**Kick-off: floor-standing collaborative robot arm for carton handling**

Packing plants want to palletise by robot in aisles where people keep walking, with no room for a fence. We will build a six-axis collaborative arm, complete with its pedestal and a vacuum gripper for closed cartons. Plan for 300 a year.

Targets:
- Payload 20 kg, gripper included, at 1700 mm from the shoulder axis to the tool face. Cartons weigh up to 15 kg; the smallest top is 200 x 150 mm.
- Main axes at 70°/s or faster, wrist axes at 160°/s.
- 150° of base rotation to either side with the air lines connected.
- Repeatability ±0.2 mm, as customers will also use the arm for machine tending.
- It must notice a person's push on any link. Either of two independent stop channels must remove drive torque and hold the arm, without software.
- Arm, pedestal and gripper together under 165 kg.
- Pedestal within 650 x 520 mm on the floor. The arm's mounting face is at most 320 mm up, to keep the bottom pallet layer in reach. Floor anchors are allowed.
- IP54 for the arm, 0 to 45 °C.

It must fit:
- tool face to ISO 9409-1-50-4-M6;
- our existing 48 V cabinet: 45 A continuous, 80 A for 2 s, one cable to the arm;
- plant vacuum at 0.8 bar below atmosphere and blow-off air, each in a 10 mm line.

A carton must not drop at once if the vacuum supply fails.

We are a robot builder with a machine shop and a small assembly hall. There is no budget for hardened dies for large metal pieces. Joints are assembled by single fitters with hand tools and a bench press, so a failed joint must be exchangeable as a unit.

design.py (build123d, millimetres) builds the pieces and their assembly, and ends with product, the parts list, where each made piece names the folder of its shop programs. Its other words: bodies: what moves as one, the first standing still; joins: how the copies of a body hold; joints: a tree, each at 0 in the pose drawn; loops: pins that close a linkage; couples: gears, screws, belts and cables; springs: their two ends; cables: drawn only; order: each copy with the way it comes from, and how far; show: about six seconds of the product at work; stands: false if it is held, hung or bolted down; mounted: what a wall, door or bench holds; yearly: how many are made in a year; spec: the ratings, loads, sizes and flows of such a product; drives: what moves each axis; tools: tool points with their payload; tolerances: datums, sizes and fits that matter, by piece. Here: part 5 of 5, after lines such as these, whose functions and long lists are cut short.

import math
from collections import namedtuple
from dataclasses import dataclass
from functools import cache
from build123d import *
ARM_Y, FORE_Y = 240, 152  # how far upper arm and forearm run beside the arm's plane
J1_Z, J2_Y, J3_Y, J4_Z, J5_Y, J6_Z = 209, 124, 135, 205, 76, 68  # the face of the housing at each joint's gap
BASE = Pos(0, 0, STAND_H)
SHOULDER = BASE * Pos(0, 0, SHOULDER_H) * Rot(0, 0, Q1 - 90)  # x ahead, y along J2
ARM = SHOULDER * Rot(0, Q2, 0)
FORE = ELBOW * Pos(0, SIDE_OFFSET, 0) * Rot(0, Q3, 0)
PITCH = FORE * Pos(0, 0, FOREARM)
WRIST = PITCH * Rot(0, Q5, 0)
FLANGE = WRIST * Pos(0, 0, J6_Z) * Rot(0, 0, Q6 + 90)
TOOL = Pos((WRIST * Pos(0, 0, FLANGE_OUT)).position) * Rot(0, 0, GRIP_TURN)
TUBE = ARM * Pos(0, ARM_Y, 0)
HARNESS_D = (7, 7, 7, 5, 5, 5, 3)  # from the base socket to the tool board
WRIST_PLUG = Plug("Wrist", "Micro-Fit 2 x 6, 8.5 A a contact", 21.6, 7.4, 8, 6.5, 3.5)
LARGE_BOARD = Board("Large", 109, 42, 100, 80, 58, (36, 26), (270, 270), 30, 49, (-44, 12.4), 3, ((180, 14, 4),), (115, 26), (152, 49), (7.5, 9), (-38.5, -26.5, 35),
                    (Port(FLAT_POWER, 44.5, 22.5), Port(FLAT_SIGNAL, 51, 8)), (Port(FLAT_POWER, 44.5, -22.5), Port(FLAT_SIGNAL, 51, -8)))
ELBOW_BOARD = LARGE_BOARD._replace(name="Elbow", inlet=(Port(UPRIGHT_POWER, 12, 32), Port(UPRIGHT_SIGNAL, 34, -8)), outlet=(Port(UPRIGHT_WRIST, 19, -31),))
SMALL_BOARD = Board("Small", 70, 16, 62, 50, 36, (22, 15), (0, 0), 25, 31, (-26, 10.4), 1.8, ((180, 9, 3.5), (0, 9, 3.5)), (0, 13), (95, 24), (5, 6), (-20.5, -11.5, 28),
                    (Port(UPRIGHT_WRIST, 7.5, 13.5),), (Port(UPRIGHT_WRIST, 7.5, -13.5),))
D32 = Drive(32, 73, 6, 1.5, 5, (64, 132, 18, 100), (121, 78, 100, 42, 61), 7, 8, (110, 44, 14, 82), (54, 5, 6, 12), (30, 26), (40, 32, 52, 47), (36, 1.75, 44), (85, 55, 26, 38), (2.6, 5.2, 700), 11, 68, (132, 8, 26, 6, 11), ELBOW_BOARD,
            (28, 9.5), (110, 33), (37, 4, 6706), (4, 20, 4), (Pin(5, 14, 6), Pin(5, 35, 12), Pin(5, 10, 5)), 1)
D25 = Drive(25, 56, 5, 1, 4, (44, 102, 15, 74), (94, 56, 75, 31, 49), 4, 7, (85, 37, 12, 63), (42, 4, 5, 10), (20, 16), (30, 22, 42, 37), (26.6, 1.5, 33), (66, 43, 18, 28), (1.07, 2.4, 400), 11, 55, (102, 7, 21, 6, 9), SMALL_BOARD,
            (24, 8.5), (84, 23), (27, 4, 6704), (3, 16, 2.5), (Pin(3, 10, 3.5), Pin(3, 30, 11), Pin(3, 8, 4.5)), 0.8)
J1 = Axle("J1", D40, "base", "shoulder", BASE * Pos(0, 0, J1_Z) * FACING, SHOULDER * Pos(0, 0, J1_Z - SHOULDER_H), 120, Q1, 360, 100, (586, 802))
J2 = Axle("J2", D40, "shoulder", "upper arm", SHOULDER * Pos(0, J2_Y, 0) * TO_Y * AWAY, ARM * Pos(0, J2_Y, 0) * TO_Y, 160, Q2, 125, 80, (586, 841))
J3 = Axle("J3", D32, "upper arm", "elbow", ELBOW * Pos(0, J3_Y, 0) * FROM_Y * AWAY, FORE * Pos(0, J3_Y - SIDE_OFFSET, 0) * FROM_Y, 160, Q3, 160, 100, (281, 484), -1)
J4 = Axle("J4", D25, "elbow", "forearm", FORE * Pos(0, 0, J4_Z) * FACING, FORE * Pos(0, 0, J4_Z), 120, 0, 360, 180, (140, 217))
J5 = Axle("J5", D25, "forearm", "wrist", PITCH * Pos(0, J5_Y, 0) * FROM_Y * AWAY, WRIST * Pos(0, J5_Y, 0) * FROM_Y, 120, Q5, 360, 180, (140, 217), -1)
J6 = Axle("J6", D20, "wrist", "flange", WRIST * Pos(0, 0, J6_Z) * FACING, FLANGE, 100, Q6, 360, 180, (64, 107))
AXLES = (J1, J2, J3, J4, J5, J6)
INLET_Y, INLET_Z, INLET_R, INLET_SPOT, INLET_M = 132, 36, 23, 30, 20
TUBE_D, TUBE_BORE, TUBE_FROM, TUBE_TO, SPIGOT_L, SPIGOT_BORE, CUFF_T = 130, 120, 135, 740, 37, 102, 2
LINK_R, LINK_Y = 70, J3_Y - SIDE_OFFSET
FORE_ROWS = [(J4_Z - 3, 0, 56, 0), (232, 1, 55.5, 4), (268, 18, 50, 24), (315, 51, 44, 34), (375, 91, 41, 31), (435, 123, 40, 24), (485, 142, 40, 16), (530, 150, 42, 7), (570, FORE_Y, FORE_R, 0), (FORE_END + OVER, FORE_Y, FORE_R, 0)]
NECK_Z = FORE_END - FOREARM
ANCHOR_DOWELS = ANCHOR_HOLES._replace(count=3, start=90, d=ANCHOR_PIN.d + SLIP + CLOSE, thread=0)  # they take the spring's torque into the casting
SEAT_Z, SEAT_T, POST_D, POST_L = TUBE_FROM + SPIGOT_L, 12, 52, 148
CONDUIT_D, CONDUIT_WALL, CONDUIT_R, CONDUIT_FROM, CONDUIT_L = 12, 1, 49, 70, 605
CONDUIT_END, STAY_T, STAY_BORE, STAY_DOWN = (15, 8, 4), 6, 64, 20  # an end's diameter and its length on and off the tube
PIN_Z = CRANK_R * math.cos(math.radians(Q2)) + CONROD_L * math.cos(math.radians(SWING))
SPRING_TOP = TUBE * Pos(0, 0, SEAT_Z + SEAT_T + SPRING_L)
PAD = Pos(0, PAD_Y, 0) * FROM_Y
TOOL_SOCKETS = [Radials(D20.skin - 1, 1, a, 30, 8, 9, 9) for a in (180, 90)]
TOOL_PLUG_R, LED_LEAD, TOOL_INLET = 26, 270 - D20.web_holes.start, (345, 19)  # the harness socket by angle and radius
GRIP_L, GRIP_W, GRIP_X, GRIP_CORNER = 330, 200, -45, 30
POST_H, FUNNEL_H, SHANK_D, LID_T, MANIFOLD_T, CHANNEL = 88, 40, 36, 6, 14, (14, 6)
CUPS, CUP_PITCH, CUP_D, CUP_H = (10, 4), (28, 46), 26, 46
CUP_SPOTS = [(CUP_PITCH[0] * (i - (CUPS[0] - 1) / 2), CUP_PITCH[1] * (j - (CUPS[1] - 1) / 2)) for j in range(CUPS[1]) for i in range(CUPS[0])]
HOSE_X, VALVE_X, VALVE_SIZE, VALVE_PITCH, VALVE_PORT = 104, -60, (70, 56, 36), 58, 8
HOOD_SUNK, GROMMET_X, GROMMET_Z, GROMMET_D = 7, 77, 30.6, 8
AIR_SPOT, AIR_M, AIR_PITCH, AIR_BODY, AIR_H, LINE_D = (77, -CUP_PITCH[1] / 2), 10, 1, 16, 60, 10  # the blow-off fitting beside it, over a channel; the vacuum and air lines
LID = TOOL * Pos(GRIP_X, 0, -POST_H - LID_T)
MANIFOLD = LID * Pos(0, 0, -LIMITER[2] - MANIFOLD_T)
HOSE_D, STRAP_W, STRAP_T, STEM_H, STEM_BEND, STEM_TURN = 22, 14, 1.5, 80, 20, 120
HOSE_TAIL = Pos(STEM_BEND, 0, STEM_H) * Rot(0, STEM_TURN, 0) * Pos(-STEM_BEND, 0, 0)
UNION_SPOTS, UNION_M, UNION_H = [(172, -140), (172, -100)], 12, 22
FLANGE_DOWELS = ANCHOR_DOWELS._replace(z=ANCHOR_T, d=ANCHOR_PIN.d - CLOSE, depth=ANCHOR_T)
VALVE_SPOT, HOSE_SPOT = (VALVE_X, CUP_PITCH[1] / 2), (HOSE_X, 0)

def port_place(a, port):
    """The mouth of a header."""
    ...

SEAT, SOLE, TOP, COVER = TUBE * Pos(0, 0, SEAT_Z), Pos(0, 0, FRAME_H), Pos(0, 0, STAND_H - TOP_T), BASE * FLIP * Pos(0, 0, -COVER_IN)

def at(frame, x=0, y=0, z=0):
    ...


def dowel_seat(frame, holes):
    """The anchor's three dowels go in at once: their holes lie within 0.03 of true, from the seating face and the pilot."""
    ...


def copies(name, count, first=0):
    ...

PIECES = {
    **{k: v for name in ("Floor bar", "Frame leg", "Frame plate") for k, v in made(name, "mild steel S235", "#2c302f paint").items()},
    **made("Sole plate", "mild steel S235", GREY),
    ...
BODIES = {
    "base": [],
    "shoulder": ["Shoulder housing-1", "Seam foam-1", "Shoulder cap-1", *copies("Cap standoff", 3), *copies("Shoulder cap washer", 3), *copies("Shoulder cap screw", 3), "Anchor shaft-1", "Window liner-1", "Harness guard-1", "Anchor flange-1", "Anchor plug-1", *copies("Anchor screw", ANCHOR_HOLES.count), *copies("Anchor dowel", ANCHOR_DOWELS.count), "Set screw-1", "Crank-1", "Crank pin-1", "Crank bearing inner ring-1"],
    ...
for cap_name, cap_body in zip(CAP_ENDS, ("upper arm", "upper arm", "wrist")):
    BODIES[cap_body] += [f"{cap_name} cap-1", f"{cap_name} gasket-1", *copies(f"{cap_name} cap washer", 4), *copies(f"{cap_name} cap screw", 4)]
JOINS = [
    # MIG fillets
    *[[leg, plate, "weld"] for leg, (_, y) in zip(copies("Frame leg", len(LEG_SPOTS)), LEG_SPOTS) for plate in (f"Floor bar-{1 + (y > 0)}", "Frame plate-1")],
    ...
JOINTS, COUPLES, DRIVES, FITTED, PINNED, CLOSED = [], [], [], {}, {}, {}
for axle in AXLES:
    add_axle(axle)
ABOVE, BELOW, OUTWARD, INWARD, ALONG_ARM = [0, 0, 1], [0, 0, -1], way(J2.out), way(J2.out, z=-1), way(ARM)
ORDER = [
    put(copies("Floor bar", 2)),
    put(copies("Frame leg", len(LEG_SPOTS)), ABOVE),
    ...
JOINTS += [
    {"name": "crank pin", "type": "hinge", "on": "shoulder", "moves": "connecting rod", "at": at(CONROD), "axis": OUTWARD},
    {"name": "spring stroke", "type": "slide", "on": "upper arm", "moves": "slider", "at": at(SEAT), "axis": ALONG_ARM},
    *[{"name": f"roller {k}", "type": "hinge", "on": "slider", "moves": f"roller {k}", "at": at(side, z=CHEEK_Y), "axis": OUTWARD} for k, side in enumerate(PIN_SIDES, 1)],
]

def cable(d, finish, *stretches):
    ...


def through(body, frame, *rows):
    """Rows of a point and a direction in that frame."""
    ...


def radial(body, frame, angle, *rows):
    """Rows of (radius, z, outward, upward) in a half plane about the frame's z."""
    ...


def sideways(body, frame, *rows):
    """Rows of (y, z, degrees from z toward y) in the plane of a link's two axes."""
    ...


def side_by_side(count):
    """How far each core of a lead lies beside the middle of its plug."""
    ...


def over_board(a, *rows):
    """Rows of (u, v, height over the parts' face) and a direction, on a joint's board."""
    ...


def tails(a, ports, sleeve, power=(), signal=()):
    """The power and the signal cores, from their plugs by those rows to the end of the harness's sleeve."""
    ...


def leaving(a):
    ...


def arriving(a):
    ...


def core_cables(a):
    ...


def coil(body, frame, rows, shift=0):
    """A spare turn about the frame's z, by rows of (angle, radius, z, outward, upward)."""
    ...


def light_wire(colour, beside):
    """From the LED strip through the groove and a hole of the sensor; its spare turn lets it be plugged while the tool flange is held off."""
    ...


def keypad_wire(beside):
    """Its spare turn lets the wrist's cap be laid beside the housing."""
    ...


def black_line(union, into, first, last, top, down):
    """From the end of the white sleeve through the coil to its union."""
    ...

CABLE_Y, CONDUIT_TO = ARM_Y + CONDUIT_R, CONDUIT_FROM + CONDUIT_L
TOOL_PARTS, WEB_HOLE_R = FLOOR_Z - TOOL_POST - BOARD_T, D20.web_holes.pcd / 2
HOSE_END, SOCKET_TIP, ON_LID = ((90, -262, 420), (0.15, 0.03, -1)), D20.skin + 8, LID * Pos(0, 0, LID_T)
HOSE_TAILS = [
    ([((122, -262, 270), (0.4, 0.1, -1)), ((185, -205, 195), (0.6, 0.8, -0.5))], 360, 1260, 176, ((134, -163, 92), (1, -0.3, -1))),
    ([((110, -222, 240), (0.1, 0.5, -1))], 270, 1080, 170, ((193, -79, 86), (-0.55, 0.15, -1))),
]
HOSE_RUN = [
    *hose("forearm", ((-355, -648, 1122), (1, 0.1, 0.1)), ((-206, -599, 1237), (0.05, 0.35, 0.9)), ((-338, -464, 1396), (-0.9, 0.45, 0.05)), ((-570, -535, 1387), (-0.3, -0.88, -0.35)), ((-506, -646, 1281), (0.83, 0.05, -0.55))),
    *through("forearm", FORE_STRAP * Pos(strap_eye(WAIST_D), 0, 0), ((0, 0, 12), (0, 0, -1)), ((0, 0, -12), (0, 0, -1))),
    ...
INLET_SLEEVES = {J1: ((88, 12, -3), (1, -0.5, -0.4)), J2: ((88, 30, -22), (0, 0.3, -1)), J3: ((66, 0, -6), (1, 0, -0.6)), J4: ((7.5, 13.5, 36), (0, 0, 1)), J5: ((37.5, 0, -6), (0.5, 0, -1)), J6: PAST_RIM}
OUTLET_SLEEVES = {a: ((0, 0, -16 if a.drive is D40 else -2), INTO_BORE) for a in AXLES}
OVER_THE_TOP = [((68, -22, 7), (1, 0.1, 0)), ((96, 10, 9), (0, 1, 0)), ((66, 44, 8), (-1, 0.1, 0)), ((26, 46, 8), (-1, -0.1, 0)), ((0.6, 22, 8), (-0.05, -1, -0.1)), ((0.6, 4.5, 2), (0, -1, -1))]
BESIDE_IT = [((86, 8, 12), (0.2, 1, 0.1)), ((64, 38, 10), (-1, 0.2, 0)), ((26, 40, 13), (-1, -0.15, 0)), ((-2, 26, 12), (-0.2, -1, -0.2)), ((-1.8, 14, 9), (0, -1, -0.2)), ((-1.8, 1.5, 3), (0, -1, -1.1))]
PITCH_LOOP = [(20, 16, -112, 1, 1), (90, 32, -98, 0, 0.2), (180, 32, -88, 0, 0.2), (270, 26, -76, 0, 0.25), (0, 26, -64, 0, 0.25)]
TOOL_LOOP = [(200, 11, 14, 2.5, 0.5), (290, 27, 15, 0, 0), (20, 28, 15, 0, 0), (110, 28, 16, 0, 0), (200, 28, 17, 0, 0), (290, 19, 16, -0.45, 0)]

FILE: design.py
# Supply and signals; the controller stands in a cabinet of its own, with one 48 V supply (safety extra-low voltage). All rails come in at the Arm socket and run from inlet to outlet of each drive board.
#   +48V, motors: 45 A continuous and 80 A for 2 s, through a breaker and two contactors; the braking shunt is on the arm's side of them. J1 to J3 at rated torque and speed together take 55 A, J2 at its peak 33 A.
#     Up to J3, two 2.5 mm2 PTFE cores and two 23 A contacts a pole. A 20 A fuse on J3's board feeds J4 to J6, by three 0.75 mm2 cores and three 8.5 A contacts a pole.
#     Each board measures this rail and has a suppressor diode on it. Nothing but the bridges hangs on it, so a motor that generates keeps nothing else alive.
#   LOGIC, 48 V, fused 3 A: 5 V and 3.3 V on each drive board, for controller, encoders and gauges. It stays on in a stop, so that the turns are counted until the brakes hold.
#     On the tool board, behind a 2 A fuse: 24 V 3 A for the two tool sockets (1.5 A each, with resettable fuses and self-protected outputs), and 5 V 0.3 A for the light ring.
#     The 24 V converter's heat leaves through a pad under the board into the flange.
#   STOP_A, 48 V, fused 2 A: the gate drivers' only supply (12 V 0.1 A), and the gate of one of each brake's two switches.
#   STOP_B, 48 V, fused 2 A: the brake coils' only supply (1.1 A for all six), and the gate drivers' enable.
#     These three, their return and the CAN pair (120 ohm at each end) are six cores of 0.34 mm2.
#   Stop: the buttons on cabinet and pendant open STOP_A and STOP_B by a safety relay's two channels, and the contactors. Either channel alone takes the torque off and closes every brake, without software.
#     Each controller reads both channels and its brake's voltage, so that a stuck one is found at the next start.
#   The harness is loose cores in a sleeve, so that it twists; its plug housings go on after it is threaded. The cable's screen bonds the base to the cabinet's earth through the socket's shell. The ties at its fixed ends are left out
#   Motors: a three-phase bridge with amplified shunts on the joint's own board (J1 to J3 up to 23 A and 36 A peak on 2.5 mm2, J4 to J6 up to 9 A and 21 A peak on 1 mm2), through the orange leads to 50 A terminals.
#     Their heat leaves through the motor case, the gear case and the seat into the casting. That of each bridge leaves through its pad and a cast lug (J1: the block on the base's cover):
#     about 2 K/W at 10 W on the large boards, 3 K/W at 6 W on the small ones. Each controller reads a thermistor at its bridge and, by the white lead, one in the winding;
#     it lowers the current from 85 and 110 C, and stops the arm at 100 and 130 C.
#   Brakes: two low-side switches in series and a flywheel diode on the same board, through the yellow lead.
#   Encoders: two read heads soldered under that board. Torque: four twin gauges in a bridge, their amplifier, and the blue lead to that board, with a plug at each end.
#   Keypad: three cores to the J6 board. Light ring: three cores from the tool board. Vacuum valve, whose pressure switch stops the arm if the vacuum falls: a lead from the second tool socket.
CABLES = [
    cable(HARNESS_D[0], "black rubber", sideways("base", BASE, (INLET_Y - 12, INLET_Z, -90), (INLET_Y - 24, INLET_Z, -90)), arriving(J1)),
    cable(HARNESS_D[1], "black rubber", leaving(J1), through("shoulder", SHOULDER, ((0, 0, -118), (0, 0, 1)), ((40, 0, -78), (1, 0, 0.55)), ((78, 10, -10), (0, 0.25, 1)), ((66, 20, 42), (-0.45, 0, 1)), ((44, 2, 78), (-0.6, -0.8, 0.5))), arriving(J2)),
    cable(HARNESS_D[2], "black rubber", leaving(J2), sideways("upper arm", ARM, (CABLE_Y - 32, 0, 90), (CABLE_Y, 32, 0), (CABLE_Y, CONDUIT_FROM, 0), (CABLE_Y, CONDUIT_TO + CONDUIT_END[2], 0), (CABLE_Y - 4.5, TUBE_TO - SPIGOT_L, -10), (CABLE_Y - 7, TUBE_TO + 2, 0)), arriving(J3)),
    cable(HARNESS_D[3], "black rubber", leaving(J3), sideways("elbow", FORE, (LINK_Y - D32.z_web, 0, -90), (66, 0, -90), (30, -26, -150), (-8, -55, -90), (-52, -18, 0), (-24, 10, 90)), arriving(J4)),
    cable(HARNESS_D[4], "black rubber", leaving(J4), sideways("forearm", FORE, (0, J4_Z + D25.z_web, 0), *[(y, z, tilt) for z, y, _, tilt in FORE_ROWS[2:-1]]), sideways("forearm", PITCH, (FORE_Y, NECK_Z, 0)), coil("forearm", PITCH * Pos(0, FORE_Y, 0), PITCH_LOOP), sideways("forearm", PITCH, (184, -50, 65)), arriving(J5)),
    cable(HARNESS_D[5], "black rubber", leaving(J5), sideways("wrist", WRIST, (58, 0, -90), (39, -20, 180)), arriving(J6)),
    # The spare turn lets this one be plugged while the tool flange is held off.
    cable(HARNESS_D[6], "black rubber", through(J6.on, port_place(J6, SMALL_BOARD.outlet[0]), ((0, 0, WRIST_PLUG.length), (0, 0, 1))), over_board(J6, ((2, -4, 26), (-0.6, 1, 0)), ((-2, 3, 14), (0, 0, -1))), leaving(J6), radial("flange", FLANGE, 0, (0, 3, 0, 1)), coil("flange", FLANGE, TOOL_LOOP), radial("flange", FLANGE, TOOL_INLET[0], (TOOL_INLET[1], TOOL_PARTS - 1, 0, 1))),
    *[lead for a in (J1, J2, J4) for lead in tails(a, a.drive.board.inlet, INLET_SLEEVES[a])],
    *tails(J3, ELBOW_BOARD.inlet, INLET_SLEEVES[J3], [((31, 20, 46), (0.8, -0.55, 0)), ((51, 6, 24), (0.35, -0.3, -0.85))], [((42, -6, 27), (1, 0.2, 0)), ((54, -2, 12), (0.4, 0.1, -1))]),
    *[lead for a in (J5, J6) for lead in tails(a, SMALL_BOARD.inlet, INLET_SLEEVES[a], *[[((u, v, 27), (1, -0.8, 0)), ((27, 2, 13), (0.7, -0.2, -0.8))] for u, v in ((21, 7), (14, 7))])],
    *[lead for a in (J1, J2) for lead in tails(a, LARGE_BOARD.outlet, OUTLET_SLEEVES[a], OVER_THE_TOP, BESIDE_IT)],
    *tails(J3, ELBOW_BOARD.outlet, OUTLET_SLEEVES[J3], [((7, -16, 33), (-0.4, 1, 0))], [((12, -15, 30), (-0.7, 1, 0))]),
    *[lead for a in (J4, J5) for lead in tails(a, SMALL_BOARD.outlet, OUTLET_SLEEVES[a], [((-1, -4, 28), (-0.3, 1, 0)), ((-3, 4, 15), (0, 0, -1))], [((8, -5, 27), (-0.6, 1, 0)), ((2, 3, 15), (-0.1, 0, -1))])],
    *[lead for axle in AXLES for lead in core_cables(axle)],
    *map(keypad_wire, side_by_side(3)),
    *map(light_wire, ("red", "green", "black"), side_by_side(3)),
    *[cable(2.5, "grey rubber", radial("flange", FLANGE, row.start, (row.r - 7, row.z, -1, 0), (TOOL_PLUG_R - 1, TOOL_PARTS - 1.5, -1, 0))) for row in TOOL_SOCKETS],
    cable(4, "light grey rubber", radial("flange", FLANGE, TOOL_SOCKETS[1].start, (SOCKET_TIP - 4, TOOL_SOCKETS[1].z, 1, 0), (SOCKET_TIP + 2, TOOL_SOCKETS[1].z, 1, 0)), through("flange", ON_LID, ((-GRIP_X, -68, 92), (0, 0.2, -1)), ((52, -36, 60), (0.5, 0.8, -0.3)), ((66, -15, 54), (0.6, 0.8, -0.2)), ((GROMMET_X, 0, GROMMET_Z + 4), (0, 0, -1)), ((GROMMET_X, 0, GROMMET_Z - 8), (0, 0, -1)), ((62, 24, 8), (-0.7, 0.7, 0)), ((20, 30, 10), (-1, -0.3, 0.1)), ((VALVE_X + VALVE_PITCH / 2 - 5, 12, 22), (-1, 0, 0)))),
    # The outside hose is the user's dress pack, a white sleeve round the vacuum line and the blow-off line: while it is on, J1, J4 and J6 are kept to about half a turn each way.
    cable(HOSE_D, "white plastic", radial("flange", ON_LID * Pos(*HOSE_SPOT) * HOSE_TAIL, 0, (0, 0, 0, 1)), HOSE_RUN),
    cable(LINE_D, "white plastic", through("flange", ON_LID, ((*AIR_SPOT, AIR_H - 2), (0, 0, 1)), ((90, -20, 92), (0.7, 0.1, 0.8)), ((126, -16, 100), (1, 0.2, -0.25)), ((180, -3, 72), (0.85, 0.1, -0.5))), HOSE_RUN),
    *[black_line(spot, *tail) for spot, tail in zip(UNION_SPOTS, HOSE_TAILS)],
]

product = {
    "name": "Six-axis collaborative arm, 20 kg, 1700 mm",
    "yearly": 300,
    "pieces": PIECES,
    "bodies": BODIES,
    "joins": JOINS,
    "joints": JOINTS,
    "couples": COUPLES,
    "loops": [{"between": ["connecting rod", "slider"], "at": at(TUBE, z=PIN_Z), "axis": OUTWARD}],
    "springs": [{"copy": "Balance spring-1", "from": ["upper arm", at(SEAT, z=SEAT_T)], "to": ["slider", at(SPRING_TOP)]}],
    "drives": DRIVES,  # level with full load, the spring takes 290 N m off J2
    "tools": [{"on": "Tool flange-1", "at": at(TOOL), "payload_kg": 20}],
    "tolerances": {"Shoulder housing": dowel_seat(PAD, ANCHOR_DOWELS), "Anchor flange": dowel_seat(Location(), FLANGE_DOWELS)},
    "cables": CABLES,
    "order": ORDER,  # in service J1's board comes out through the base's cover; the others are unplugged and come out with their cores
    "show": [
        {"move": {"J1": -30, "J2": 22, "J3": 33, "J5": -55, "J6": -180}, "seconds": 2},
        {"move": {"J2": 0, "J3": 5, "J5": -5}, "seconds": 1},
        {"move": {"J1": 85, "J2": 8, "J3": 5, "J4": 35, "J5": -25, "J6": 0}, "seconds": 1.5},
        {"move": {"J1": 120, "J2": 30, "J3": 25, "J4": 0, "J5": -55, "J6": 180}, "seconds": 1.5},
        {"move": {"J1": 0, "J2": 0, "J3": 0, "J5": 0, "J6": 0}, "seconds": 2},
    ],
    "stands": False,
    "mounted": copies("Floor bar", 2),  # on four M16 floor anchors, which are left out
    "spec": {"grams": 148000, "volts": 48, "ip": 54, "mates": [["Tool flange-1", "PCD 50"]], "flows": [{"of": "air", "bar": 0.8, "open": {}, "in": at(MANIFOLD, *CUP_SPOTS[0], 4 - CUP_H), "out": at(LID * Pos(*HOSE_SPOT, LID_T) * HOSE_TAIL, z=-2), "bore": 4}]},
}
